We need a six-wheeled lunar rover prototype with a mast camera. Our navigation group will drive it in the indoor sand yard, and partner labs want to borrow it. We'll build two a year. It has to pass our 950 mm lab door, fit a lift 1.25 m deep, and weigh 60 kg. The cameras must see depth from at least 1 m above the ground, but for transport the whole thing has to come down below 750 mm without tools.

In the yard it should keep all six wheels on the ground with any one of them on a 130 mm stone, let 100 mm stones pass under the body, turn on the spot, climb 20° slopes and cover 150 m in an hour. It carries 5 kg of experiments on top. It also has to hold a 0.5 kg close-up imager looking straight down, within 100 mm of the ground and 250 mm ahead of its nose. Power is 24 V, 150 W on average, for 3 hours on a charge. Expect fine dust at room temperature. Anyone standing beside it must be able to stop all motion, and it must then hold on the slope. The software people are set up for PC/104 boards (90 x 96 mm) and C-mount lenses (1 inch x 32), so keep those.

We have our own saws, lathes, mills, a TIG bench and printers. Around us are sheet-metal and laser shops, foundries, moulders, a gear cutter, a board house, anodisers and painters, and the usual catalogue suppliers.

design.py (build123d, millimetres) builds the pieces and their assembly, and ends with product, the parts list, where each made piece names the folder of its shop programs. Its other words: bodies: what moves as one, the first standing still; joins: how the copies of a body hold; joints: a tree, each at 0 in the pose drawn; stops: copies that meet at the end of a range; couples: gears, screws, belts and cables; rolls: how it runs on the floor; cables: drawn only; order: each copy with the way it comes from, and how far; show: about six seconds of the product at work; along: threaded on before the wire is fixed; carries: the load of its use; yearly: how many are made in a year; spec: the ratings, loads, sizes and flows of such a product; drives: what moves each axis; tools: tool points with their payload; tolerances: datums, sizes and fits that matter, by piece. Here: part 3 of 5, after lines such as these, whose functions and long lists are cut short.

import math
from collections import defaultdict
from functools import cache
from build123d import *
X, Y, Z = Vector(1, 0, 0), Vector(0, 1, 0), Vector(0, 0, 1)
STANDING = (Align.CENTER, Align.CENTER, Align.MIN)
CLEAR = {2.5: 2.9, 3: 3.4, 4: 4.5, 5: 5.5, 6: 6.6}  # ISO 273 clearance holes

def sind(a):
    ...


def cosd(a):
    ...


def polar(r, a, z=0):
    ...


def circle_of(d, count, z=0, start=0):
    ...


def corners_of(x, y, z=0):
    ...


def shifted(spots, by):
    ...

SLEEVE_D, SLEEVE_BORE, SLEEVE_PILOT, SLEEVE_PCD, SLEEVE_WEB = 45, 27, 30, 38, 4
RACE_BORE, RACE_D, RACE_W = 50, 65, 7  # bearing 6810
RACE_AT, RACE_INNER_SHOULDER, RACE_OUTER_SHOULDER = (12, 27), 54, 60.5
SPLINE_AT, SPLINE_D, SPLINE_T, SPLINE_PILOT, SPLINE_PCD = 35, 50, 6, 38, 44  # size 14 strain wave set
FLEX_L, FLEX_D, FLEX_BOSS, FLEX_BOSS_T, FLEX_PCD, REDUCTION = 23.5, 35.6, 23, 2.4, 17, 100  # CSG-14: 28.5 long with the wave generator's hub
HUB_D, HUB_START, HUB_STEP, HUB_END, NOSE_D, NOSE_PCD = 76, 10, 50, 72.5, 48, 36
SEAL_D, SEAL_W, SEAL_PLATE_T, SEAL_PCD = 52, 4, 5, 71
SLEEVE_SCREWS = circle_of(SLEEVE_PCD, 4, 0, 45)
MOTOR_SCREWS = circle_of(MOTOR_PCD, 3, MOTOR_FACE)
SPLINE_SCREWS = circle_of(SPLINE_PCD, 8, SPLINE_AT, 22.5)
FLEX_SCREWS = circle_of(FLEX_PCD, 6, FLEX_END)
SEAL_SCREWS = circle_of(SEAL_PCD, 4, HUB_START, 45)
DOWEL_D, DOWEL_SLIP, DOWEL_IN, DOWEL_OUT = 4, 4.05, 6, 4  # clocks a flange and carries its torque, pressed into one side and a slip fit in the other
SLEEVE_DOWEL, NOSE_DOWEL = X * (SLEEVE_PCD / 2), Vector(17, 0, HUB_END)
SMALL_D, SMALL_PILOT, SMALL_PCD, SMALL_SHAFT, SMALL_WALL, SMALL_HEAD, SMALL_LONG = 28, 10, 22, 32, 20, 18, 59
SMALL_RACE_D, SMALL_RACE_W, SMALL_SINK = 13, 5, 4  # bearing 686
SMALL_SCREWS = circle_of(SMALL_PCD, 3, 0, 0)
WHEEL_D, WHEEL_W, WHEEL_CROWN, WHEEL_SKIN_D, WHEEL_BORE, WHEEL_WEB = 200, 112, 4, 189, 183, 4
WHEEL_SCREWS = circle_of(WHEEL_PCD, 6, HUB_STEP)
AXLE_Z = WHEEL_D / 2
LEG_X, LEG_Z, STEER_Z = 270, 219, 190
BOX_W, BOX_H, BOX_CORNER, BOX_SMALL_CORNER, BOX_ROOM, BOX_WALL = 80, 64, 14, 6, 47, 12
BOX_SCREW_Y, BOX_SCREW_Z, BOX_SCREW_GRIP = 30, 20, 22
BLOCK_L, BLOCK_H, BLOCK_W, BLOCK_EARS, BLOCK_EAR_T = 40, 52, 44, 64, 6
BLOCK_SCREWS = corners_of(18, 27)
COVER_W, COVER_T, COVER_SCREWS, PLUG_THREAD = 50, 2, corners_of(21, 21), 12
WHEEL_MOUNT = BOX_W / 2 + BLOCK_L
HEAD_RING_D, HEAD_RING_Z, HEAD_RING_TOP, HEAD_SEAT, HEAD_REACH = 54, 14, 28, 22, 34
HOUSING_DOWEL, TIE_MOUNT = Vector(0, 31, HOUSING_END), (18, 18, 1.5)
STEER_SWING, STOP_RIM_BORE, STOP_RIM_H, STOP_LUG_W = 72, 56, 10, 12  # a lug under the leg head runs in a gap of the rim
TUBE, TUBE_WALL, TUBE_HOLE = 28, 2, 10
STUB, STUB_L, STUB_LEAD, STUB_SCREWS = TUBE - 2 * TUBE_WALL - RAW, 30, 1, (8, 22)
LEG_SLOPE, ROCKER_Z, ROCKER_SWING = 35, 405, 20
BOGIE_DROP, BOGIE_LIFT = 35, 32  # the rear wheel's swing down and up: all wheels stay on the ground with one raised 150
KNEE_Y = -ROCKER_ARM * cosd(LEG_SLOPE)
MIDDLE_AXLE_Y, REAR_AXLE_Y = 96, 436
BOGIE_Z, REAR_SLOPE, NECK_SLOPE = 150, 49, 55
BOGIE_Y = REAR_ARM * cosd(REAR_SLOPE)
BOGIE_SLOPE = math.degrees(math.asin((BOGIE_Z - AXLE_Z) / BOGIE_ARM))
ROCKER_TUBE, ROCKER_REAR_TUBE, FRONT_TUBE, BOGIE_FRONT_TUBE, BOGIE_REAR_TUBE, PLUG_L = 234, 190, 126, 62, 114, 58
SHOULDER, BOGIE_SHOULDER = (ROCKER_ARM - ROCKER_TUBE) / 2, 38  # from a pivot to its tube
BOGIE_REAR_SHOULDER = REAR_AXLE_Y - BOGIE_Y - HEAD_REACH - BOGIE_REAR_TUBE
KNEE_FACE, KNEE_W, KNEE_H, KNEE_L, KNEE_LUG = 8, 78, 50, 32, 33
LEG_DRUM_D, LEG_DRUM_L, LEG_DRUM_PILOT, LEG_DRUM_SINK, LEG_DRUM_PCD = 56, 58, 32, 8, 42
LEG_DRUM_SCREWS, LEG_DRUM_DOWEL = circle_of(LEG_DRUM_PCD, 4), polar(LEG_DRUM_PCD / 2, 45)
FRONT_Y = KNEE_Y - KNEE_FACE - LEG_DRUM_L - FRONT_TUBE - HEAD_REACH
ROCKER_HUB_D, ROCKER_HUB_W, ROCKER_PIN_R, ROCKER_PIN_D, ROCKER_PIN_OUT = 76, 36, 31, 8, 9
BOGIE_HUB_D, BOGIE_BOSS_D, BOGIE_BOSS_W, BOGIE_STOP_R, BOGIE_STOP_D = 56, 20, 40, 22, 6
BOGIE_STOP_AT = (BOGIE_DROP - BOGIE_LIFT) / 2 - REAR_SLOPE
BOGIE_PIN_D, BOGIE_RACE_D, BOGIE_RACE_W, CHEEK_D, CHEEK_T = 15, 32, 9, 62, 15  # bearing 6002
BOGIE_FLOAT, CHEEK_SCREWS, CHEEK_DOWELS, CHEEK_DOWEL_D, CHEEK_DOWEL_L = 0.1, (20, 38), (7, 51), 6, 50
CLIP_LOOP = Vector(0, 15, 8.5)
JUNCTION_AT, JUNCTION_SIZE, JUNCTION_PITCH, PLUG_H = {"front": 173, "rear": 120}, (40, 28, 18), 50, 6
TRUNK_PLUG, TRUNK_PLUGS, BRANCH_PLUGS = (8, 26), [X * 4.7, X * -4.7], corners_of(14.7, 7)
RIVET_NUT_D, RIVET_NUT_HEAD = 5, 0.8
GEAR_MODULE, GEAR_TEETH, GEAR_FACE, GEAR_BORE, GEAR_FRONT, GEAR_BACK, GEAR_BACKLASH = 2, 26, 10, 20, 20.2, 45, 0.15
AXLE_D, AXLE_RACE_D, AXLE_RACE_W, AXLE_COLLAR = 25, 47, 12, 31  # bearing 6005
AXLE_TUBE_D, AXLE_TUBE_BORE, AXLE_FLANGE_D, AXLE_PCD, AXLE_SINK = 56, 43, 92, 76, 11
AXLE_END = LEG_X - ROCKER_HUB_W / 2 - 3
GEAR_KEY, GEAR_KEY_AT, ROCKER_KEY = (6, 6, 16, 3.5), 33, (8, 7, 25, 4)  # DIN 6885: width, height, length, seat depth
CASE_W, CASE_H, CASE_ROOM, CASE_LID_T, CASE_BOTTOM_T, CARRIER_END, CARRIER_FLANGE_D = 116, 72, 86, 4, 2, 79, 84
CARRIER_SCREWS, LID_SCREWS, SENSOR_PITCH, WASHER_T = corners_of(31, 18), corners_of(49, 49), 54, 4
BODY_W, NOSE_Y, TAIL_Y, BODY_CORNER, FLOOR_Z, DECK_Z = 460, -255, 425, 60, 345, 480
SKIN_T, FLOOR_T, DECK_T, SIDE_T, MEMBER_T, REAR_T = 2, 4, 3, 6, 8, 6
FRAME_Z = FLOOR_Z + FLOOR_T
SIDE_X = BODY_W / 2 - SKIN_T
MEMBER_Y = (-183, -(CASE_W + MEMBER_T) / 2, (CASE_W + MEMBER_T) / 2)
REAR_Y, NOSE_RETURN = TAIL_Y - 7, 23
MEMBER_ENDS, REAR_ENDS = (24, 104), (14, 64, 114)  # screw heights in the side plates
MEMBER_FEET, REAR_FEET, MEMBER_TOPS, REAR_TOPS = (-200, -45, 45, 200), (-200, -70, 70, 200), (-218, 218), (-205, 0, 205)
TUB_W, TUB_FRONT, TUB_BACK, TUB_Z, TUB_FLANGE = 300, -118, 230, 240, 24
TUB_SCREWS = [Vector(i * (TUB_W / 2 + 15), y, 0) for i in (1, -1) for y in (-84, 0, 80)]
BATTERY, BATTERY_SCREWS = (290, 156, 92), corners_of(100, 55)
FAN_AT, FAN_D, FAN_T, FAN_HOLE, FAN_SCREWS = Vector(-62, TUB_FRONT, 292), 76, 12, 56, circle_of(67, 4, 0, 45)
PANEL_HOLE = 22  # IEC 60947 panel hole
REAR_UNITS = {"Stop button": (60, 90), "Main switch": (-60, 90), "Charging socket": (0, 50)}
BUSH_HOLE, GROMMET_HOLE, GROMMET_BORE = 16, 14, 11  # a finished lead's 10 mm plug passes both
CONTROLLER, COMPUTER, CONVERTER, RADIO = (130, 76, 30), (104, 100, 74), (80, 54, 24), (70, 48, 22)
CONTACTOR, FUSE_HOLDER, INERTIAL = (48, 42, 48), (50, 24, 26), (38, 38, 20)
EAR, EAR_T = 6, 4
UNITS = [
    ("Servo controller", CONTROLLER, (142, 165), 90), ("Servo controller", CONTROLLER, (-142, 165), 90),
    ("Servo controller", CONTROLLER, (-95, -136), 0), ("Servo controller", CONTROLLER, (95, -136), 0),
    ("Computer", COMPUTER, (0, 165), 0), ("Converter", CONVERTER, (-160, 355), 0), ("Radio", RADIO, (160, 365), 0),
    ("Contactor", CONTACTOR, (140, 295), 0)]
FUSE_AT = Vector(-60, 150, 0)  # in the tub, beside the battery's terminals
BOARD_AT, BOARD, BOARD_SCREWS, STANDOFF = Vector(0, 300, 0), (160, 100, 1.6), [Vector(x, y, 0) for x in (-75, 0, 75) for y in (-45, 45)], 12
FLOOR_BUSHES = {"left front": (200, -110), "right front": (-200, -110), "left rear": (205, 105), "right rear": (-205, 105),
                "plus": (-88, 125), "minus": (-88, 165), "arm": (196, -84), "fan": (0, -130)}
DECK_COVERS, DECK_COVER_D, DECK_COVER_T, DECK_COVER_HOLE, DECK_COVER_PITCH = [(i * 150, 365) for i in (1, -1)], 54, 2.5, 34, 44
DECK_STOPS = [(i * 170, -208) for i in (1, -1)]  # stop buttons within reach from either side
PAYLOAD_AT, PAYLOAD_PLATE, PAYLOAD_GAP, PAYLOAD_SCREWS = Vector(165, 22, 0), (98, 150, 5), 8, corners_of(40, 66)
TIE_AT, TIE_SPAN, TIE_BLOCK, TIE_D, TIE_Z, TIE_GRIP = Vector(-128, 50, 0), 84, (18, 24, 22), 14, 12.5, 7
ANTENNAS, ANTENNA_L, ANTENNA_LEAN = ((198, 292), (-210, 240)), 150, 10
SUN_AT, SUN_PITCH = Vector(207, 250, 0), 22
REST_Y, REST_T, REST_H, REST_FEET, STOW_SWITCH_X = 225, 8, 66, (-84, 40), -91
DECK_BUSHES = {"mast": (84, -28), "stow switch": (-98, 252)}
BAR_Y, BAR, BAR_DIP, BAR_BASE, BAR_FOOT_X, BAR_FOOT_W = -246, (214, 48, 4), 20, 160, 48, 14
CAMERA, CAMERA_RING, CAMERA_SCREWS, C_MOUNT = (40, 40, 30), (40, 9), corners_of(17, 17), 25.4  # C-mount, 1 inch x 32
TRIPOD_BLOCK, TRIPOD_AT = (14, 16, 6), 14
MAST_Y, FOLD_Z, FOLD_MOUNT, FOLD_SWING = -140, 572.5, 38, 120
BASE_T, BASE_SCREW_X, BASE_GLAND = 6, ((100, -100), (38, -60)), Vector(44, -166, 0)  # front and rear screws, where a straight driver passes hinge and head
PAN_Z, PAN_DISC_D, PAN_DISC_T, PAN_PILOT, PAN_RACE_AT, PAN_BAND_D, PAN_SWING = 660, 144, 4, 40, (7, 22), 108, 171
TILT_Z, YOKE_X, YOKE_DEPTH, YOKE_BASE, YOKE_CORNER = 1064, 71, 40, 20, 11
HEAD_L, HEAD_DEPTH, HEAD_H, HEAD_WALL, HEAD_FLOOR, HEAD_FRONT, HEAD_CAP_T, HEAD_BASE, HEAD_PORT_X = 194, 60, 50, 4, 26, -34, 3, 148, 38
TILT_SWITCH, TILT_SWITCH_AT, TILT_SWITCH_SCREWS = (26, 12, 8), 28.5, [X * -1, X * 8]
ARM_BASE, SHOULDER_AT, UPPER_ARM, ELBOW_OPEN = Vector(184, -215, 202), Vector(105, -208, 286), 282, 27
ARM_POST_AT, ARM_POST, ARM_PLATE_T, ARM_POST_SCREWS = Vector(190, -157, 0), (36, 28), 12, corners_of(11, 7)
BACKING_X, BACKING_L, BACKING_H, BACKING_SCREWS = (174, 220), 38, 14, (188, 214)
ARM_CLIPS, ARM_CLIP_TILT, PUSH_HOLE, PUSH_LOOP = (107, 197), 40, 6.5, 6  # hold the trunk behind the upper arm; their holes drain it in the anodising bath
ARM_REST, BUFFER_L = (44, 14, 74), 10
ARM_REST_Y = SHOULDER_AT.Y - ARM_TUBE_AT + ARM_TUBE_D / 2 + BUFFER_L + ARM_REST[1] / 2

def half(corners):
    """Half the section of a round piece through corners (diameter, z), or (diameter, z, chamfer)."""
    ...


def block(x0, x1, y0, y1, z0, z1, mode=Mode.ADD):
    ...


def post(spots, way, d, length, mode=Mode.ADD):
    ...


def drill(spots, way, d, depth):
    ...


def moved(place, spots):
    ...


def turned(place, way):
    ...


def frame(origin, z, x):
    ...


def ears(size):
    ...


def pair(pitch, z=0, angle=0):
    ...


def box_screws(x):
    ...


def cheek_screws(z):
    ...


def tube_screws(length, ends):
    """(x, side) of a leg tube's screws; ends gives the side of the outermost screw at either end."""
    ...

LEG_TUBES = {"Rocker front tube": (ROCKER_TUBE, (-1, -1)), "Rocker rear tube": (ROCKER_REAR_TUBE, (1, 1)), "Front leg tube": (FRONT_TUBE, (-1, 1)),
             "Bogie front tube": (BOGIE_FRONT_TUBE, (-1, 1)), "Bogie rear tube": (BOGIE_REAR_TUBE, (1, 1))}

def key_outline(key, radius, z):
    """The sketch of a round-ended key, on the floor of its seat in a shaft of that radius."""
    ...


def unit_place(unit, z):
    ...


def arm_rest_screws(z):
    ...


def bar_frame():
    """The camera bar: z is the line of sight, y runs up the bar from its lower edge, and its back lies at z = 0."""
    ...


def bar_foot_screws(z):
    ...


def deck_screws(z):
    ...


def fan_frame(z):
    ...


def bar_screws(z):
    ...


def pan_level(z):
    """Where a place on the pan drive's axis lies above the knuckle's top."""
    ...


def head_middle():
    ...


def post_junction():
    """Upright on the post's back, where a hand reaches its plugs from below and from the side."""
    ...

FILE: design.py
def tooth_section(size):
    """A mitre gear's tooth on its back cone, shrunk toward the apex to size."""
    pitch = GEAR_MODULE * GEAR_TEETH / 2
    virtual = pitch / cosd(45)
    base, involute = virtual * cosd(20), lambda a: math.tan(a) - a

    def flank(rise, side):
        r = virtual + rise
        angle = (math.pi * GEAR_MODULE / 2 - GEAR_BACKLASH) / 2 / virtual + involute(math.radians(20)) - involute(math.acos(min(base / r, 1)))
        height = r * math.cos(angle) - virtual
        return Vector(pitch + height * cosd(45), side * r * math.sin(angle), pitch - height * sind(45)) * size

    rises = [GEAR_MODULE * k for k in (-1.6, -0.9, 0, 1)]
    left, right = ([flank(rise, side) for rise in rises] for side in (1, -1))
    return Wire([Edge.make_line(*left[:2]), Edge.make_three_point_arc(*left[1:]), Edge.make_line(left[3], right[3]),
                 Edge.make_three_point_arc(*right[:0:-1]), Edge.make_line(right[1], right[0]), Edge.make_line(right[0], left[0])])


def make_mitre_gear():
    pitch = GEAR_MODULE * GEAR_TEETH / 2
    toe, dedendum = 1 - GEAR_FACE * cosd(45) / pitch, 1.25 * GEAR_MODULE * cosd(45)
    heel, width, (_, height, _, depth) = (2 * (pitch - dedendum), pitch + dedendum), GEAR_KEY[0], GEAR_KEY
    with BuildPart() as gear:
        revolve(half([(GEAR_BORE, GEAR_FRONT), (heel[0] * GEAR_FRONT / heel[1], GEAR_FRONT), heel, (44, 30), (38, 30), (38, GEAR_BACK - 1),
                      (AXLE_COLLAR, GEAR_BACK - 1), (AXLE_COLLAR, GEAR_BACK), (GEAR_BORE, GEAR_BACK)]), Axis.Z)
        with PolarLocations(0, GEAR_TEETH):
            add(Solid.make_loft([tooth_section(toe + 0.005), tooth_section(0.99)], ruled=True))
        block(0, GEAR_BORE / 2 + height - depth + 0.3, -width / 2, width / 2, 0, GEAR_BACK, Mode.SUBTRACT)
    return gear.part


def make_key(key):
    with BuildPart() as bar:
        extrude(key_outline(key, key[3], 0), key[1], X)
    return bar.part


def make_pin(d, length):
    with BuildPart() as pin:
        revolve(half([(0, 0), (d, 0, d / 10), (d, length, d / 10), (0, length)]), Axis.Z)
    return pin.part


def make_nut(m, across, height):
    with BuildPart() as nut:
        with BuildSketch():
            RegularPolygon(across / 2, 6, major_radius=False)
            Circle(m / 2, mode=Mode.SUBTRACT)
        extrude(amount=height)
    return nut.part


def make_rivet_nut():
    """Its head's top at z = 0; the bulge that setting raises behind the wall is left out"""
    with BuildPart() as nut:
        revolve(half([(3, 0), (8, 0), (8, -RIVET_NUT_HEAD), (RIVET_NUT_D + 0.1, -RIVET_NUT_HEAD), (RIVET_NUT_D + 0.1, -4), (RIVET_NUT_D, -4), (RIVET_NUT_D, -9, 0.3), (3, -9)]), Axis.Z)
    return nut.part


def make_angle_sensor():
    with BuildPart() as sensor:
        with BuildSketch():
            SlotOverall(SENSOR_PITCH + 7, 9, rotation=90)
        extrude(amount=3)
        revolve(half([(0, 0), (38, 0), (38, 11, 2), (0, 11)]), Axis.Z)
        drill([(0, 0, 0)], Z, AXLE_COLLAR + 2, WASHER_T + 1)
        drill(pair(SENSOR_PITCH, 0, 90), Z, CLEAR[3], 3)
    return sensor.part


def make_motor_plug():
    """Right-angle plug on a bulkhead socket; the cable leaves along x."""
    with BuildPart() as plug:
        with BuildSketch():
            RectangleRounded(28, 22, 3)
        extrude(amount=-16)
        post([(0, 0, 0)], Z, PLUG_THREAD, 10)
        post([(0, 0, -9)], X, 11, 24)
    return plug.part


def plugs(size, count, rows=1):
    """The tops of the keyed plugs on a unit."""
    return [Vector(size[0] * ((k + 0.5) / count - 0.5), size[1] * ((j + 0.5) / rows - 0.5), size[2] + PLUG_H) for j in range(rows) for k in range(count)]


def make_unit(size, count, rows=1):
    """A closed case with two ears and its plugs."""
    with BuildPart() as unit:
        Box(size[0] + 4 * EAR, min(size[1], 30), EAR_T, align=STANDING)
        with BuildSketch():
            RectangleRounded(*size[:2], 3)
        extrude(amount=size[2])
        post(plugs(size, count, rows), -Z, 11, PLUG_H)
        drill(ears(size), Z, CLEAR[4], EAR_T)
    return unit.part


def make_servo_controller():
    """Six driver modules on a carrier board over a cooling plate."""
    length, width, height = CONTROLLER
    with BuildPart() as unit:
        Box(length + 4 * EAR, width, EAR_T, align=STANDING)
        post(corners_of(length / 2 - 4, width / 2 - 4), Z, 5, 10)
        block(-length / 2, length / 2, -width / 2, width / 2, 10, 11.6)
        with Locations((0, 0, 11.6)):
            with GridLocations(40, 52, 3, 2):
                Box(35, 22, 12, align=STANDING)
            with GridLocations(length / 5, 0, 5, 1):
                Box(20, 14, height + PLUG_H - 11.6, align=STANDING)
        drill(ears(CONTROLLER), Z, CLEAR[4], EAR_T)
    return unit.part


def computer_plugs():
    return plugs((80, 72, COMPUTER[2]), 4, 4)


def make_computer():
    """PC/104 stack: supply, processor, I/O with CAN, and camera boards, 90 x 96."""
    length, width, height = COMPUTER
    with BuildPart() as unit:
        Box(length + 4 * EAR, width, EAR_T, align=STANDING)
        post(corners_of(43, 39), Z, 5, height)
        block(-40, 40, 39, 44, 14, height)
        for level in range(4):
            z = height - 1.6 - 16.84 * level
            block(-48, 48, -45, 45, z, z + 1.6)
            if level:
                block(-18, 18, -18, 18, z, z + 9)
        post(computer_plugs(), -Z, 11, PLUG_H)
        drill(ears(COMPUTER), Z, CLEAR[4], EAR_T)
    return unit.part


def make_junction():
    with BuildPart() as box:
        with BuildSketch():
            SlotOverall(JUNCTION_PITCH + 8, 10)
        extrude(amount=3)
        with BuildSketch():
            RectangleRounded(*JUNCTION_SIZE[:2], 5)
        extrude(amount=JUNCTION_SIZE[2])
        with Locations(*shifted(TRUNK_PLUGS, Z * JUNCTION_SIZE[2])):
            Box(*TRUNK_PLUG, PLUG_H, align=STANDING)
        post(shifted(BRANCH_PLUGS, Z * JUNCTION_SIZE[2]), Z, 10, PLUG_H)
        drill(pair(JUNCTION_PITCH), Z, CLEAR[3], 3)
    return box.part


def battery_terminals():
    return [Vector(x, BATTERY[1] / 2 + 10, 50) for x in (-88, -48, -8)]


def make_battery():
    with BuildPart() as pack:
        with BuildSketch():
            RectangleRounded(*BATTERY[:2], 6)
        extrude(amount=BATTERY[2])
        post(battery_terminals(), -Y, 14, 10)
        drill(BATTERY_SCREWS, Z, 5, 13)
    return pack.part


def make_fan():
    with BuildPart() as fan:
        revolve(half([(FAN_HOLE, 0), (FAN_D, 0), (FAN_D, FAN_T, 2), (FAN_HOLE, FAN_T)]), Axis.Z)
        post([(0, 0, 1)], Z, 24, FAN_T - 1)
        with Locations((0, 0, FAN_T - 1)), GridLocations(0, 7, 1, 7):
            Box(FAN_HOLE + 2, 2.5, 2)
        drill(FAN_SCREWS, Z, 3, 9)
    return fan.part


def panel_unit(front):
    with BuildPart() as unit:
        revolve(half([(0, -30), (19, -30), (19, -16), (PANEL_HOLE, -16), (PANEL_HOLE, 0), (29, 0), *front]), Axis.Z)
    return unit.part


def make_stop_button():
    return panel_unit([(29, 10), (16, 10), (16, 18), (40, 18), (40, 24), (26, 30), (0, 31)])


def make_main_switch():
    with BuildPart() as switch:
        add(panel_unit([(29, 10, 1), (0, 10)]))
        block(-3, 3, -13, 13, 10, 24)
    return switch.part


def make_charging_socket():
    return panel_unit([(29, 3), (21, 3), (21, 12), (17, 12), (17, 3), (0, 3)])


def make_cable_bush(plate):
    with BuildPart() as bush:
        revolve(half([(13.5, -plate - 2.5), (BUSH_HOLE - 0.6, -plate - 2.5), (BUSH_HOLE + 0.8, -plate - 0.2), (BUSH_HOLE - 0.1, -plate - 0.2), (BUSH_HOLE - 0.1, 0),
                      (20, 0), (20, 1.5), (13.5, 1.5, 0.8)]), Axis.Z)
    return bush.part


def make_grommet():
    with BuildPart() as grommet:
        revolve(half([(GROMMET_BORE, -5.5), (GROMMET_HOLE, -5.5), (GROMMET_HOLE + 1.4, -HEAD_WALL - 0.1), (GROMMET_HOLE, -HEAD_WALL - 0.1), (GROMMET_HOLE, 0),
                      (GROMMET_HOLE + 3, 0), (GROMMET_HOLE + 3, 1.5, 0.5), (GROMMET_BORE, 1.5, 0.5)]), Axis.Z)
    return grommet.part


def make_push_clip():
    """A loop along x on a barbed stem."""
    with BuildPart() as clip:
        revolve(half([(0, -6), (PUSH_HOLE - 2, -6), (PUSH_HOLE + 0.6, -2.6), (PUSH_HOLE - 0.1, -2.6), (PUSH_HOLE - 0.1, 0), (10, 0), (10, 1.5), (0, 1.5)]), Axis.Z)
        post([(-4, 0, PUSH_LOOP)], X, 10.5, 8)
        drill([(-5, 0, PUSH_LOOP)], X, 8, 10)
    return clip.part


def make_tie_mount():
    length, width, t = TIE_MOUNT
    with BuildPart() as mount:
        with BuildSketch():
            RectangleRounded(length, width, 1)
        extrude(amount=t)
        block(-4, 4, -4, 4, t, 4)
        block(-4, 4, -2, 2, t, 3, Mode.SUBTRACT)
    return mount.part


def make_tilt_switch():
    """Its end at -x senses the head arm's set screw when the head is level."""
    length, width, t = TILT_SWITCH
    with BuildPart() as switch:
        with BuildSketch():
            RectangleRounded(length, width, 1)
        extrude(amount=t)
        drill(TILT_SWITCH_SCREWS, Z, CLEAR[2.5], t)
        drill(shifted(TILT_SWITCH_SCREWS, Z * t), -Z, 5.2, 2)
    return switch.part


def make_cable_boot():
    with BuildPart() as boot:
        revolve(half([(11, -11.5), (BUSH_HOLE, -11.5), (BUSH_HOLE + 1.4, -BASE_T - DECK_T - 0.2), (BUSH_HOLE, -BASE_T - DECK_T - 0.2), (BUSH_HOLE, 0), (30, 0), (30, 9, 3), (11, 9, 1)]), Axis.Z)
    return boot.part


def make_cable_clip():
    """A loop beside a foot that one screw holds."""
    with BuildPart() as clip:
        block(-5, 5, -5, 9, 0, 1)
        post([CLIP_LOOP - X * 5], X, 17, 10)
        block(-5, 5, 8, 15, 0, 2)
        drill([CLIP_LOOP - X * 5], X, 15, 10)
        drill([(0, 0, 0)], Z, CLEAR[5], 1)
    return clip.part


def make_camera():
    """Looks along z; its seat lies at z = 0."""
    width, height, depth = CAMERA
    with BuildPart() as camera:
        with BuildSketch():
            RectangleRounded(width, height, 1)
        extrude(amount=-depth)
        revolve(half([(0, 0), (CAMERA_RING[0], 0), (*CAMERA_RING, 1), (C_MOUNT, CAMERA_RING[1]), (C_MOUNT, 2), (0, 2)]), Axis.Z)
        post([(0, 0, -depth)], -Z, 10, 4)
        drill(CAMERA_SCREWS, -Z, 2.5, 8)
        drill([(0, height / 2, -TRIPOD_AT)], -Y, 3, 6)
    return camera.part


def make_lens(barrel):
    """C-mount lens; barrel runs from the shoulder to the front rim."""
    d, z = barrel[-1][:2]
    with BuildPart() as lens:
        revolve(half([(0, -4), (C_MOUNT, -4), (C_MOUNT, 0), *barrel, (d - 3, z), (d - 5, z - 3), (d / 2, z - 1.8), (0, z - 1.4)]), Axis.Z)
    return lens.part


def make_head_lens():
    return make_lens([(30, 0), (30, 5, 1), (22, 5), (22, 15), (24, 15), (24, 22)])


def make_bar_lens():
    return make_lens([(27, 0), (27, 7), (31, 10), (31, 18), (29.5, 18), (29.5, 21), (31, 21), (31, 30), (34, 32), (34, 44)])


def make_antenna(lean):
    foot = 24
    with BuildPart() as antenna:
        revolve(half([(0, -8), (6, -8), (6, 0), (11, 0), (11, foot, 2), (0, foot)]), Axis.Z)
        with Locations(Pos(0, 0, foot - 5) * Rot(0, lean, 0)):
            Cone(4, 1.8, ANTENNA_L - foot + 5, align=STANDING)
    return antenna.part


def make_sun_sensor():
    with BuildPart() as sensor:
        revolve(half([(0, 0), (34, 0), (34, 15), (29, 15), (29, 19), (35, 19), (35, 30, 2), (26, 30), (26, 36), (36, 36), (36, 43), (21, 51), (21, 63, 2), (0, 63)]), Axis.Z)
        drill(pair(SUN_PITCH, 0, 90), Z, 3, 9)
    return sensor.part


def make_stow_switch():
    with BuildPart() as switch:
        with BuildSketch():
            RectangleRounded(26, 24, 3)
        extrude(amount=32)
        fillet(switch.edges().group_by(Axis.Z)[-1], 2.5)
        drill([(0, 0, 0)], Z, CLEAR[4], 32)
        drill([(0, 0, 32)], -Z, 8, 23)
    return switch.part


def make_arm_buffer():
    with BuildPart() as buffer:
        revolve(half([(0, -6), (4, -6), (4, 0), (15, 0), (15, BUFFER_L, 2), (0, BUFFER_L)]), Axis.Z)
    return buffer.part


# Where the copies go, on which body, and in which order

PLACES, BODIES, SCREWS = defaultdict(list), defaultdict(list, body=[]), {}
GROUPS, STEPS, JOINS, JOINTS, COUPLES, DRIVES, STOPS, WHEELS = [], [], [], [], [], [], [], []
SIDES = {"left": 1, "right": -1}  # the rover's own left and right


def place(piece, body, *where):
    first = len(PLACES[piece]) + 1
    PLACES[piece] += where
    names = [f"{piece}-{first + k}" for k in range(len(where))]
    BODIES[body] += names
    return names


def fit(steps, names, way=None, travel=0):
    steps.append({"put": names, "from": list(Vector(way).normalized()), "travel": travel} if travel else {"put": names})
    return names[0]


def put(steps, piece, body, where, way=None, travel=0):
    return fit(steps, place(piece, body, where), way, travel)


def aside(name, steps):
    GROUPS.append({"group": name, "steps": steps})
    return ["@" + name]


def screw(steps, body, kind, m, length, at, spots, way, travel=0):
    """Screws whose heads bear at spots and that are driven along way, both in the frame at. All are set with medium thread lock, which also seals through threads."""
    piece = f"{kind} screw M{m}x{length}"
    SCREWS[piece] = (kind, m, length)
    back = -turned(at, way)
    return fit(steps, place(piece, body, *[Plane(s, z_dir=back).location for s in moved(at, spots)]), back, travel or length + 8)


def bearing(steps, size, at, inside, outside, way, travel):
    names = place(f"Inner ring {size}", inside, at) + place(f"Outer ring {size}", outside, at)
    fit(steps, names, way, travel)
    return names


def dowel(steps, body, host, at, spot, way):
    """Pressed into host at spot, and standing out along way."""
    out = turned(at, way)
    JOINS.append([put(steps, "Dowel pin", body, Plane(moved(at, [spot])[0] - out * DOWEL_IN, z_dir=out).location, out, 12), host, "press"])


def hinge(name, on, at, axis, span=None, **more):
    JOINTS.append({"name": name, "type": "hinge", "on": on, "moves": name, "at": list(at), "axis": list(axis), **({"range": span} if span else {}), **more})


def junction(steps, body, at, length=8):
    put(steps, "Harness junction", body, at, turned(at, Z), 20)
    screw(steps, body, "Cap", 3, length, at, pair(JUNCTION_PITCH, 3), -Z)


def motor_end(steps, motor, at, body, rotor):
    out = turned(at, Z)
    unit = place(f"{motor} gearmotor", body, at) + place(f"{motor} gearmotor shaft", rotor, at)
    fit(steps, unit, -out, 60)
    screw(steps, body, "Cap", 3, 8, at, shifted(MOTOR_SCREWS, Z * SLEEVE_WEB), -Z)
    wave = put(steps, "Wave generator", rotor, at, out, 60)  # the shaft's flat drives it; the screw only keeps it on
    screw(steps, rotor, "Cap", 3, 8, at, [(0, 0, SPLINE_AT + SPLINE_T)], -Z)
    put(steps, "Circular spline", body, at, out, 60)
    screw(steps, body, "Cap", 3, 12, at, shifted(SPLINE_SCREWS, Z * SPLINE_T), -Z)
    return unit, wave


def flex_end(steps, at, body):
    cup = put(steps, "Flexspline", body, at, -turned(at, Z), 60)
    screw(steps, body, "Cap", 4, 12, at, shifted(FLEX_SCREWS, Z * -FLEX_BOSS_T), Z)
    return cup


# 0.28 N m through 100:1 at 60% gives 17 N m; the reducer bears 14 N m on average and 36 at peak. The brakes hold 20 N m at a wheel or a joint,
# twice what weight asks of any, and with the gears' own drag they slip at 33: a shove turns the joint and spares the teeth.
RATINGS = {"Wheel": dict(rated=10, peak=20, speed=30, brake=True), "Joint": dict(rated=14, peak=30, speed=10, brake=True)}
HUB_DOWELS = {"Arm hub": NOSE_DOWEL, "Steering housing": HOUSING_DOWEL}

def geared(name, on, motor_on, at, axis, span, motor, unit, wave, cup):
    """A driven joint and the rotor that turns it through the strain wave set."""
    hinge(name, on, at.position, axis, span)
    hinge(name + " rotor", motor_on, at.position, axis)
    COUPLES.append({"follows": name + " rotor", "drive": name, "ratio": -REDUCTION if motor_on == on else REDUCTION, "between": [wave, cup], "unit": True})
    DRIVES.append({"joint": name, "by": unit, **RATINGS[motor]})


def cartridge(name, on, at, axis, span, hub, motor, motor_moves=False, hub_at=None, seal="Seal plate"):
    """Builds a sealed drive aside. The sleeve stays with the link before the joint, unless the motor moves with the link after it."""
    held, turning = (name, on) if motor_moves else (on, name)
    out, core, lid, whole = turned(at, Z), [], [], []
    sleeve = put(core, "Drive sleeve", held, at)
    dowel(core, held, sleeve, at, SLEEVE_DOWEL, -Z)
    put(core, "Race spacer", turning, at * Pos(0, 0, RACE_AT[0] + RACE_W), out, 25)
    for z, way in zip(RACE_AT, (-out, out)):
        JOINS.append([bearing(core, "6810", at * Pos(0, 0, z), held, turning, way, 30)[0], sleeve, "press"])
    unit, wave = motor_end(core, motor, at, held, name + " rotor")
    at = hub_at or at
    plate = put(lid, seal, turning, at)
    JOINS.append([put(lid, "Lip seal", turning, at * Pos(0, 0, HUB_START - SEAL_W), out, 12), plate, "press"])
    shell = put(whole, hub, turning, at)
    if hub in HUB_DOWELS:
        dowel(whole, turning, shell, at, HUB_DOWELS[hub], Z)
    cup = flex_end(whole, at, turning)
    fit(whole, aside(name + " core", core), -out, 50)
    fit(whole, aside(name + " seal", lid), -out, 100)
    spots = shifted(SEAL_SCREWS, Z * -SEAL_PLATE_T)
    if seal == "Stop plate":
        screw(whole, turning, "Button", 2.5, 20, at, shifted(spots[:2], Z * -STOP_RIM_H), Z)
        spots = spots[2:]
    screw(whole, turning, "Button", 2.5, 10, at, spots, Z)
    geared(name, on, held, at, axis, span, motor, unit, wave, cup)
    return aside(name + " drive", whole)


def last(piece):
    return f"{piece}-{len(PLACES[piece])}"


def wheel_unit(steps, name, body, axle, back, plug_turn=0):
    """Axle block, drive, cover and wheel, on the box or bracket whose frame is axle and whose open side lies at z = back."""
    out, at, cover, lid = turned(axle, Z), axle * Pos(0, 0, WHEEL_MOUNT), axle * Pos(0, 0, back - COVER_T), []
    put(steps, "Axle block", body, axle * Pos(0, 0, BOX_W / 2), out, 10)
    screw(steps, body, "Cap", 4, 12, axle, shifted(BLOCK_SCREWS, Z * (BOX_W / 2 + BLOCK_EAR_T)), -Z)
    upright = frame(at.position, out, Z)
    fit(steps, cartridge(name, body, at, X, None, "Wheel hub", "Wheel", hub_at=upright), out, 90)
    screw(steps, body, "Cap", 4, 60, axle, shifted(SLEEVE_SCREWS, Z * (BOX_W / 2 - BOX_WALL)), Z)
    put(lid, "Box cover", body, cover)
    put(lid, "Motor plug", body, cover * Rot(0, 0, plug_turn), -out, 15)
    put(lid, "Plug nut", body, cover * Pos(0, 0, COVER_T), out, 15)
    fit(steps, aside(name + " cover", lid), -out, 20)
    screw(steps, body, "Button", 3, 8, cover, COVER_SCREWS, Z)
    WHEELS.append([name, put(steps, "Wheel", name, upright, out, 110)])
    screw(steps, name, "Cap", 5, 12, upright, shifted(WHEEL_SCREWS, Z * WHEEL_WEB), -Z)


def axle_frame(side, y):
    return frame((side * LEG_X, y, AXLE_Z), X * side, Z)


def plug_turn(side, y):
    """A front wheel's plug points up, a rear wheel's straight back and so past the body's tail."""
    return -90 * side * (y > 0)


def corner(name, side, y, on, head):
    """A steered wheel, hung under its leg head."""
    steps, steering, axle = [], name + " steering", axle_frame(side, y)
    at = frame((side * LEG_X, y, STEER_Z), -Z, X * (1 if y < 0 else -1))
    fit(steps, cartridge(steering, on, at, Z, [-STEER_SWING, STEER_SWING], "Steering housing", "Joint", seal="Stop plate"))
    DRIVES[-1]["speed"] = 15  # the arm's motor at its full speed
    STOPS.extend({"joint": steering, "at": way * STEER_SWING, "between": [last("Stop plate"), head]} for way in (1, -1))
    box = put(steps, "Axle box", steering, axle, -Z, 25)
    screw(steps, steering, "Cap", 4, 30, axle, box_screws(BOX_H / 2 - BOX_SCREW_GRIP), X)
    if name == "left front":
        JOINS.append([put(steps, "Tie mount", steering, frame(axle.position + Vector(8, -BOX_W / 2, 0), -Y, X), -Y, 10), box, "glue"])
    wheel_unit(steps, name + " wheel", steering, axle, -BOX_W / 2, plug_turn(side, y))
    fit(STEPS, aside(name + " corner", steps), -Z, 100)
    screw(STEPS, on, "Cap", 4, 30, at, shifted(SLEEVE_SCREWS, Z * -HEAD_SEAT), Z)


def leg_plane(side, y, z):
    return frame((side * LEG_X, y, z), X, Y)


def along(plane, angle, start):
    """A tube's frame: x along it from start, y to its upper side."""
    way = turned(plane, polar(1, angle))
    return frame(plane.position + way * start, X if way.Y > 0 else -X, way)


def tube_on(steps, piece, body, at, fitting):
    """Bonds a tube on a stub."""
    tube = put(steps, piece, body, at, turned(at, X), STUB_L + 5)
    JOINS.append([tube, fitting, "glue"])
    return tube


def fitting_in(steps, piece, body, where, at, tube):
    """Bonds a fitting into a tube's far end."""
    name = put(steps, piece, body, where, turned(at, X), STUB_L + 5)
    JOINS.append([name, tube, "glue"])
    return name


CLIPS, CLIP_SIDE = {}, {"Front leg tube": -Y, "Bogie rear tube": Y}


def pin_tube(steps, piece, body, at, side):
    """The screws of a tube's stubs; the one that faces the body at a leg head also holds a cable clip."""
    for x, face in tube_screws(*LEG_TUBES[piece]):
        spot, out = moved(at, [(x, 0, face * TUBE / 2)])[0], turned(at, Z * face)
        clipped = out.X * side < 0 and piece in CLIP_SIDE and x > LEG_TUBES[piece][0] / 2
        if clipped:
            clip = frame(spot, out, turned(at, CLIP_SIDE[piece]).cross(out))
            put(steps, "Cable clip", body, clip, out, 10)
            CLIPS[piece, side] = moved(clip, [CLIP_LOOP])[0]
        screw(steps, body, "Button", 5, 12, Location(), [spot + out * clipped], -out)


def leg_junction(side, end):
    at = along(leg_plane(side, 0, ROCKER_Z), 180 + LEG_SLOPE if end == "front" else -REAR_SLOPE, SHOULDER)
    return frame(moved(at, [(JUNCTION_AT[end], TUBE / 2 + RIVET_NUT_HEAD, 0)])[0], turned(at, Y), turned(at, X))


def angle_sensor(steps, body, at):
    put(steps, "Angle sensor", body, at, turned(at, Z), 12)
    screw(steps, body, "Cap", 3, 8, at, pair(SENSOR_PITCH, 3, 90), -Z)


def cheek_frame(side, face):
    return frame((side * LEG_X + face * TUBE / 2, BOGIE_Y, BOGIE_Z), X * face, (0, -cosd(REAR_SLOPE), sind(REAR_SLOPE)))


def middle_frame(side):
    return frame((side * LEG_X, MIDDLE_AXLE_Y, AXLE_Z), X * side, (0, cosd(BOGIE_SLOPE), sind(BOGIE_SLOPE)))


def bogie(name, side):
    steps, body, pivot = [], name + " bogie", leg_plane(side, BOGIE_Y, BOGIE_Z)
    hub = put(steps, "Bogie hub", body, pivot)
    stop = put(steps, "Bogie stop pin", body, pivot * Pos(polar(BOGIE_STOP_R, BOGIE_STOP_AT, -18)), X, 45)
    JOINS.append([stop, hub, "press"])
    front, rear = along(pivot, 180 + BOGIE_SLOPE, BOGIE_SHOULDER), along(leg_plane(side, BOGIE_Y, LEG_Z), 0, BOGIE_REAR_SHOULDER)
    tube = tube_on(steps, "Bogie front tube", body, front, hub)
    fitting_in(steps, "Middle bracket", body, middle_frame(side), front, tube)
    tube = tube_on(steps, "Bogie rear tube", body, rear, hub)
    head = fitting_in(steps, "Leg head", body, frame((side * LEG_X, REAR_AXLE_Y, STEER_Z), Z, -Y), rear, tube)
    pin_tube(steps, "Bogie front tube", body, front, side)
    pin_tube(steps, "Bogie rear tube", body, rear, side)
    return aside(body, steps), stop, head


def leg(name, side):
    """Rocker and bogie of one side, keyed on their half-shaft."""
    steps, body, out = [], name + " rocker", X * side
    pivot, knee = leg_plane(side, 0, ROCKER_Z), leg_plane(side, KNEE_Y, LEG_Z)
    hub = put(steps, "Rocker hub", body, pivot)
    stop = put(steps, "Rocker stop pin", body, frame((side * (LEG_X - ROCKER_HUB_W / 2 - ROCKER_PIN_OUT), 0, ROCKER_Z - ROCKER_PIN_R), out, Y), -out, 50)
    JOINS.append([stop, hub, "press"])
    front, rear, level = along(pivot, 180 + LEG_SLOPE, SHOULDER), along(pivot, -REAR_SLOPE, SHOULDER), along(knee, 180, KNEE_FACE + LEG_DRUM_L)
    front_tube = tube_on(steps, "Rocker front tube", body, front, hub)
    fitting_in(steps, "Leg knee", body, knee, front, front_tube)
    pin_tube(steps, "Rocker front tube", body, front, side)
    drum_at = frame(knee.position - Y * KNEE_FACE, -Y, -X)
    coupling = []
    drum = put(coupling, "Leg drum", body, drum_at)
    dowel(coupling, body, drum, drum_at, LEG_DRUM_DOWEL, -Z)
    fit(steps, aside(name + " leg drum", coupling), -Y, 10)
    screw(steps, body, "Cap", 4, 60, drum_at, shifted(LEG_DRUM_SCREWS, Z * (LEG_DRUM_L - LEG_DRUM_SINK)), -Z)
    front_head = fitting_in(steps, "Leg head", body, frame((side * LEG_X, FRONT_Y, STEER_Z), Z, Y), level, tube_on(steps, "Front leg tube", body, level, drum))
    pin_tube(steps, "Front leg tube", body, level, side)
    tube = tube_on(steps, "Rocker rear tube", body, rear, hub)
    plug_at = rear * Pos(ROCKER_REAR_TUBE, 0, 0) * Rot(0, 0, 180)
    plug = fitting_in(steps, "Tube plug", body, plug_at, rear, tube)
    pin_tube(steps, "Rocker rear tube", body, rear, side)
    for spot in CHEEK_DOWELS:
        JOINS.append([put(steps, "Cheek dowel", body, plug_at * Pos(spot - PLUG_L, 0, -CHEEK_DOWEL_L / 2), X, 45), plug, "press"])
    for end, wall in (("front", front_tube), ("rear", tube)):
        at = leg_junction(side, end)
        nuts = place("Rivet nut", body, *[at * Pos(s) for s in pair(JUNCTION_PITCH)])
        fit(steps, nuts, turned(at, Z), 15)
        JOINS.extend([nut, wall, "crimp"] for nut in nuts)
        junction(steps, body, at, 12)

    swing, (beam, bogie_stop, rear_head), cheeks = name + " bogie", bogie(name, side), []
    for face in (side, -side):
        at = cheek_frame(side, face)
        cheeks.append(put(steps, "Bogie cheek", body, at, X * face, 20))
        screw(steps, body, "Cap", 5, 20, at, cheek_screws(CHEEK_T - 6), -Z)
        if face == side:
            fit(steps, beam, -out, 70)
        bearing(steps, "6002", at * Pos(0, 0, CHEEK_T - BOGIE_RACE_W), swing, body, X * face, 15)
    pin, reach = frame((side * LEG_X, BOGIE_Y, BOGIE_Z), out, Y), TUBE / 2 + CHEEK_T
    put(steps, "Bogie pin", swing, pin, out, 70)
    JOINS.append([put(steps, "Sensor magnet", swing, pin * Pos(0, 0, reach + WASHER_T - 3), out, 8), last("Bogie pin"), "glue"])
    end_cap(steps, "Bogie washer", swing, pin * Pos(0, 0, -reach) * Rot(180, 0, 0))
    angle_sensor(steps, body, cheek_frame(side, side) * Pos(0, 0, CHEEK_T))
    wheel_unit(steps, name + " middle wheel", swing, middle_frame(side), -TUBE / 2)

    fit(STEPS, aside(name + " leg", steps), out, 60)
    end_cap(STEPS, "Rocker washer", body, frame(pivot.position + out * (ROCKER_HUB_W / 2), out, Y))
    hinge(swing, body, pin.position, X, [-BOGIE_DROP, BOGIE_LIFT], holds_by="load")
    for way, limit in ((1, BOGIE_LIFT), (-1, BOGIE_DROP)):
        STOPS.append({"joint": swing, "at": way * limit, "between": [bogie_stop, cheeks[0]]})
        if side > 0:
            STOPS.append({"joint": body, "at": way * ROCKER_SWING, "between": [stop, "Axle tube-1"]})
    corner(name + " front", side, FRONT_Y, body, front_head)
    corner(name + " rear", side, REAR_AXLE_Y, swing, rear_head)


def end_cap(steps, piece, body, at):
    put(steps, piece, body, at, turned(at, Z), 10)
    screw(steps, body, "Button", 6, 16, at, [(0, 0, WASHER_T)], -Z)


def gear_shaft(body, at, housing, shaft, end, more=None):
    """A mitre gear on its shaft and bearings, built aside in its tube."""
    steps, out = [], turned(at, Z)
    put(steps, housing, "body", at)
    bearing(steps, "6005", at * Pos(0, 0, GEAR_BACK), body, "body", -out, 20)
    bearing(steps, "6005", at * Pos(0, 0, end - AXLE_RACE_W), body, "body", out, 20)
    name = put(steps, shaft, body, at, out, end)
    put(steps, "Gear key", body, at * Pos(GEAR_BORE / 2 - GEAR_KEY[3], 0, GEAR_KEY_AT), turned(at, X), 10)
    gear = put(steps, "Mitre gear", body, at, -out, 35)
    end_cap(steps, "Gear washer", body, at * Pos(0, 0, GEAR_FRONT) * Rot(180, 0, 0))
    if more:
        more(steps, name)
    return aside(body + " shaft", steps), gear


def differential():
    centre, gears, case = Z * ROCKER_Z, {}, []
    bottom = Pos(centre - Z * (CASE_H / 2 + CASE_BOTTOM_T))
    put(case, "Differential case", "body", Pos(centre))
    put(case, "Case bottom", "body", bottom, -Z, 10)
    screw(case, "body", "Button", 4, 8, bottom, LID_SCREWS, Z)
    fit(STEPS, aside("differential case", case), Z, 130)
    for name, way in (("front pinion", -Y), ("rear pinion", Y)):
        at = frame(centre, way, X)

        def sensor(steps, shaft):
            JOINS.append([put(steps, "Sensor magnet", name, at * Pos(0, 0, CARRIER_END + WASHER_T - 3), way, 8), shaft, "glue"])
            angle_sensor(steps, "body", at * Pos(0, 0, CARRIER_END))

        group, gears[name] = gear_shaft(name, at, "Pinion carrier", "Pinion shaft", CARRIER_END, sensor)
        fit(STEPS, group, way, 65)
        screw(STEPS, "body", "Cap", 5, 30, at, shifted(CARRIER_SCREWS, Z * CARRIER_END), -Z)
        hinge(name, "body", centre, way)
    return gears


def half_axles(gears):
    for name, side in SIDES.items():
        body, at = name + " rocker", frame(Z * ROCKER_Z, X * side, Z)
        group, gears[name] = gear_shaft(body, at, "Axle tube", "Half shaft", AXLE_END)
        fit(STEPS, group, X * side, 230)
        screw(STEPS, "body", "Cap", 5, 16, at, circle_of(AXLE_PCD, 4, AXLE_END - AXLE_SINK, 45), -Z)
        put(STEPS, "Rocker key", body, at * Pos(AXLE_D / 2 - ROCKER_KEY[3], 0, LEG_X), Z, 12)
    hinge("left rocker", "body", Z * ROCKER_Z + X * LEG_X, X, [-ROCKER_SWING, ROCKER_SWING], holds_by="load")
    hinge("right rocker", "body", Z * ROCKER_Z - X * LEG_X, X, [-ROCKER_SWING, ROCKER_SWING], holds_by="load")
    for pinion in ("front pinion", "rear pinion"):
        COUPLES.append({"follows": pinion, "drive": "left rocker", "ratio": -1, "between": [gears[pinion], gears["left"]]})
    COUPLES.append({"follows": "right rocker", "drive": "front pinion", "ratio": 1, "between": [gears["right"], gears["front pinion"]]})


def member(y):
    put(STEPS, "Cross member", "body", frame((0, y + MEMBER_T / 2, FRAME_Z), -Y, X), Z, 140)
    screw(STEPS, "body", "Button", 4, 10, Pos(0, y, FLOOR_Z), [(x, 0, 0) for x in MEMBER_FEET], Z)


def unit_on(steps, piece, size, at):
    put(steps, piece, "body", at, Z, 135)
    screw(steps, "body", "Button", 4, 8, at, shifted(ears(size), Z * EAR_T), -Z)


def bushes(steps, piece, spots, z, plate):
    names = place(piece, "body", *[Pos(*s, z) for s in spots])
    fit(steps, names, Z, 10)
    JOINS.extend([name, plate, "snap"] for name in names)


def grommets(steps, body, tube, at, spots, out):
    names = place("Grommet", body, *[at * frame(s, out, X) for s in spots])
    fit(steps, names, turned(at, out), 10)
    JOINS.extend([name, tube, "snap"] for name in names)


def rear_frame(spot):
    return frame((spot[0], REAR_Y + REAR_T / 2, FRAME_Z + spot[1]), Y, X)


ARM_POST_FRAME, FUSE_FRAME = Pos(ARM_POST_AT + Z * ARM_BASE.Z), Pos(FUSE_AT + Z * (TUB_Z + SKIN_T))


def chassis():
    """The mast unplugs and unscrews whole, and the deck then lifts off the board and the controllers. The tub drops on its leads with battery and main fuses."""
    world, floor = Location(), put(STEPS, "Floor", "body", Pos(0, 0, FLOOR_Z))
    standoffs = place("Standoff", "body", *[Pos(s) for s in shifted(BOARD_SCREWS, BOARD_AT + Z * FLOOR_Z)])
    fit(STEPS, standoffs, -Z, 20)
    JOINS.extend([name, floor, "press"] for name in standoffs)
    bushes(STEPS, "Floor bush", FLOOR_BUSHES.values(), FRAME_Z, floor)
    put(STEPS, "Arm post", "body", ARM_POST_FRAME, -Z, 20)
    junction(STEPS, "body", ARM_POST_FRAME * post_junction())
    put(STEPS, "Arm backing", "body", Pos(ARM_POST_AT + Z * FRAME_Z), Z, 20)
    screw(STEPS, "body", "Cap", 5, 25, Pos(ARM_POST_AT + Z * (FRAME_Z + BACKING_H)), ARM_POST_SCREWS, -Z)
    put(STEPS, "Arm rest", "body", Pos(0, ARM_REST_Y, FLOOR_Z), -Z, 20)
    screw(STEPS, "body", "Button", 4, 10, world, arm_rest_screws(FRAME_Z), -Z)
    put(STEPS, "Arm buffer", "body", frame((0, ARM_REST_Y - ARM_REST[1] / 2, SHOULDER_AT.Z), -Y, X), -Y, 12)
    for y in MEMBER_Y[1:]:
        member(y)
    gears = differential()
    member(MEMBER_Y[0])
    screw(STEPS, "body", "Cap", 5, 16, world, [(x, MEMBER_Y[0] - MEMBER_T / 2, FRAME_Z + BACKING_H / 2) for x in BACKING_SCREWS], Y)

    rear = []
    put(rear, "Rear plate", "body", frame((0, REAR_Y + REAR_T / 2, FRAME_Z), -Y, X))
    for piece, spot in REAR_UNITS.items():
        put(rear, piece, "body", rear_frame(spot), Y, 40)
        put(rear, "Panel nut", "body", rear_frame(spot) * Pos(0, 0, -REAR_T - 5), -Y, 30)
    fit(STEPS, aside("rear wall", rear), Z, 140)
    screw(STEPS, "body", "Button", 3, 10, Pos(0, REAR_Y, FLOOR_Z), [(x, 0, 0) for x in REAR_FEET], Z)
    for side in SIDES.values():
        put(STEPS, "Side plate", "body", frame((side * (SIDE_X - SIDE_T / 2) - SIDE_T / 2, 0, FRAME_Z), X, Y), X * side, 20)
        screw(STEPS, "body", "Button", 4, 16, world, [(side * SIDE_X, y, FRAME_Z + h) for y in MEMBER_Y[1:] for h in MEMBER_ENDS], X * -side)
        screw(STEPS, "body", "Sunk", 3, 12, world, [(side * SIDE_X, REAR_Y, FRAME_Z + h) for h in REAR_ENDS], X * -side)
    put(STEPS, "Nose panel", "body", Pos(0, 0, FLOOR_Z), -Y, 100)
    for side in SIDES.values():
        screw(STEPS, "body", "Button", 4, 16, world, [(side * BODY_W / 2, MEMBER_Y[0], FRAME_Z + h) for h in MEMBER_ENDS], X * -side)
    half_axles(gears)

    lid = Pos(0, 0, ROCKER_Z + CASE_H / 2)
    put(STEPS, "Case lid", "body", lid, Z, 50)
    screw(STEPS, "body", "Button", 4, 10, lid, shifted(LID_SCREWS, Z * CASE_LID_T), -Z)
    unit_on(STEPS, "Inertial unit", INERTIAL, lid * Pos(0, 0, CASE_LID_T))
    for unit in UNITS:
        unit_on(STEPS, unit[0], unit[1], unit_place(unit, FRAME_Z))
    board = Pos(BOARD_AT + Z * (FLOOR_Z + STANDOFF))
    put(STEPS, "Power board", "body", board, Z, 130)
    screw(STEPS, "body", "Cap", 3, 8, board, shifted(BOARD_SCREWS, Z * BOARD[2]), -Z)

    tub, fan = [], fan_frame(0)
    put(tub, "Belly tub", "body", Pos(0, 0, TUB_Z))
    put(tub, "Fan", "body", fan, -Y, 15)
    screw(tub, "body", "Button", 3, 8, fan, shifted(FAN_SCREWS, Z * -SKIN_T), Z)
    put(tub, "Battery", "body", Pos(0, 0, TUB_Z + SKIN_T), Z, 110)
    screw(tub, "body", "Button", 5, 12, Pos(0, 0, TUB_Z), BATTERY_SCREWS, Z)
    put(tub, "Fuse holder", "body", FUSE_FRAME, Z, 110)
    screw(tub, "body", "Button", 4, 12, FUSE_FRAME, shifted(ears(FUSE_HOLDER), Z * -SKIN_T), Z)
    fit(tub, place("Fuse holder nut", "body", *[FUSE_FRAME * Pos(s + Z * EAR_T) for s in ears(FUSE_HOLDER)]), Z, 30)
    fit(STEPS, aside("belly", tub), -Z, 150)
    screw(STEPS, "body", "Button", 4, 6, Pos(0, 0, FLOOR_Z - SKIN_T), TUB_SCREWS, Z)


def camera(steps, body, at, wall, lens, path=None):
    """A camera behind a wall, with its screws and its lens in front."""
    ahead = turned(at, Z)
    name = place("Camera", body, at)
    if path:
        steps.append({"put": name, "path": [list(move) for move in path]})
    else:
        fit(steps, name, -ahead, 15)
    screw(steps, body, "Button", 2.5, 10, at, shifted(CAMERA_SCREWS, Z * wall), -Z)
    put(steps, lens, body, at * Pos(0, 0, CAMERA_RING[1]), ahead, 10)
    return name[0]


def bar_camera(side):
    return bar_frame() * Pos(side * BAR_BASE / 2, BAR[1] / 2, 0)


def deck():
    steps, top, under = [], Pos(0, 0, DECK_Z), Pos(0, 0, DECK_Z - DECK_T)
    plate = put(steps, "Deck", "body", under)
    bushes(steps, "Deck bush", DECK_BUSHES.values(), DECK_Z, plate)
    fit(steps, place("Deck cover", "body", *[top * Pos(*c) for c in DECK_COVERS]), Z, 10)
    screw(steps, "body", "Sunk", 3, 6, top, [Vector(c) + s for c in DECK_COVERS for s in pair(DECK_COVER_PITCH, DECK_COVER_T)], -Z)
    fit(steps, place("Stop button", "body", *[top * Pos(*spot) for spot in DECK_STOPS]), Z, 40)
    fit(steps, place("Panel nut", "body", *[under * Pos(*spot, -5) for spot in DECK_STOPS]), -Z, 30)
    put(steps, "Antenna", "body", top * Pos(*ANTENNAS[0]), Z, 12)
    put(steps, "Hinged antenna", "body", top * Pos(*ANTENNAS[1]), Z, 12)
    fit(steps, place("Antenna nut", "body", *[under * Pos(*spot, -3) for spot in ANTENNAS]), -Z, 10)
    put(steps, "Sun sensor", "body", top * Pos(SUN_AT), Z, 10)
    screw(steps, "body", "Button", 3, 10, under, shifted(pair(SUN_PITCH, 0, 90), SUN_AT), Z)

    tie = []
    bar = put(tie, "Tie bar", "body", frame(TIE_AT + Z * (DECK_Z + TIE_Z), X, Y))
    for side in (1, -1):
        JOINS.append([put(tie, "Tie block", "body", frame(TIE_AT + Z * DECK_Z + X * (side * TIE_SPAN / 2), Z, X * -side), X * side, 12), bar, "glue"])
    fit(steps, aside("tie-down", tie), Z, 10)
    put(steps, "Mast rest", "body", frame((0, REST_Y + REST_T / 2, DECK_Z), -Y, X), Z, 10)
    screw(steps, "body", "Button", 4, 8, under, shifted(pair(TIE_SPAN), TIE_AT), Z)
    screw(steps, "body", "Button", 4, 10, under, [(x, REST_Y, 0) for x in REST_FEET], Z)
    switch = Pos(STOW_SWITCH_X, REST_Y, DECK_Z + REST_H + 4)
    put(steps, "Stow switch", "body", switch, Z, 10)
    screw(steps, "body", "Cap", 4, 16, switch, [(0, 0, 9)], -Z)

    stereo, at = [], bar_frame()
    put(stereo, "Camera bar", "body", at)
    fit(stereo, place("Bar foot", "body", *[frame((i * BAR_FOOT_X, BAR_Y, DECK_Z), X, Y) for i in (1, -1)]), -turned(at, Z), 10)
    screw(stereo, "body", "Sunk", 3, 10, at, bar_screws(BAR[2]), -Z)
    for side in (1, -1):
        camera(stereo, "body", bar_camera(side), BAR[2], "Bar lens")
        pad = bar_camera(side) * frame((0, CAMERA[1] / 2, -TRIPOD_AT), Y, X)
        put(stereo, "Tripod block", "body", pad, turned(pad, Z), 10)
        screw(stereo, "body", "Sunk", 3, 10, pad, [(0, 0, TRIPOD_BLOCK[2])], -Z)
    fit(steps, aside("camera bar", stereo), Z, 10)
    screw(steps, "body", "Button", 3, 10, under, bar_foot_screws(0), Z)

    fit(STEPS, aside("deck", steps), Z, 30)
    screw(STEPS, "body", "Sunk", 3, 10, top, deck_screws(0), -Z)
    fit(STEPS, place("Spacer", "body", *[top * Pos(PAYLOAD_AT + s) for s in PAYLOAD_SCREWS]), Z, 10)
    put(STEPS, "Payload plate", "body", top * Pos(PAYLOAD_AT + Z * PAYLOAD_GAP), Z, 10)
    screw(STEPS, "body", "Sunk", 3, 16, top, shifted(PAYLOAD_SCREWS, PAYLOAD_AT + Z * (PAYLOAD_GAP + PAYLOAD_PLATE[2])), -Z)


def small_drive(steps, piece, at, held, turning, wall, then=None):
    """A small gearmotor or the potentiometer, and the bearing of its shaft."""
    out = turned(at, Z)
    JOINS.append([bearing(steps, "686", at * Pos(0, 0, SMALL_WALL - SMALL_RACE_W), turning, held, out, 10)[1], wall, "press"])
    unit = place(piece, held, at) + place(piece + " shaft", turning, at)
    steps.append({"put": unit, "path": [list(move) for move in (out * -(SMALL_SHAFT + 0.5), then) if move is not None]})
    screw(steps, held, "Cap", 2.5, 20, at, shifted(SMALL_SCREWS, Z * (SMALL_WALL - SMALL_SINK)), -Z)
    return unit


SMALL_RATING = dict(rated=2, peak=3, speed=30, brake=False)
PAN, TILT = Pos(0, MAST_Y, PAN_Z), Pos(0, MAST_Y, TILT_Z)


def pan_frame():
    return PAN * frame(Z * pan_level(0), -Z, X)


def head_camera(side):
    return TILT * frame((side * HEAD_BASE / 2, HEAD_FRONT + HEAD_WALL, head_middle().Z), -Y, X)
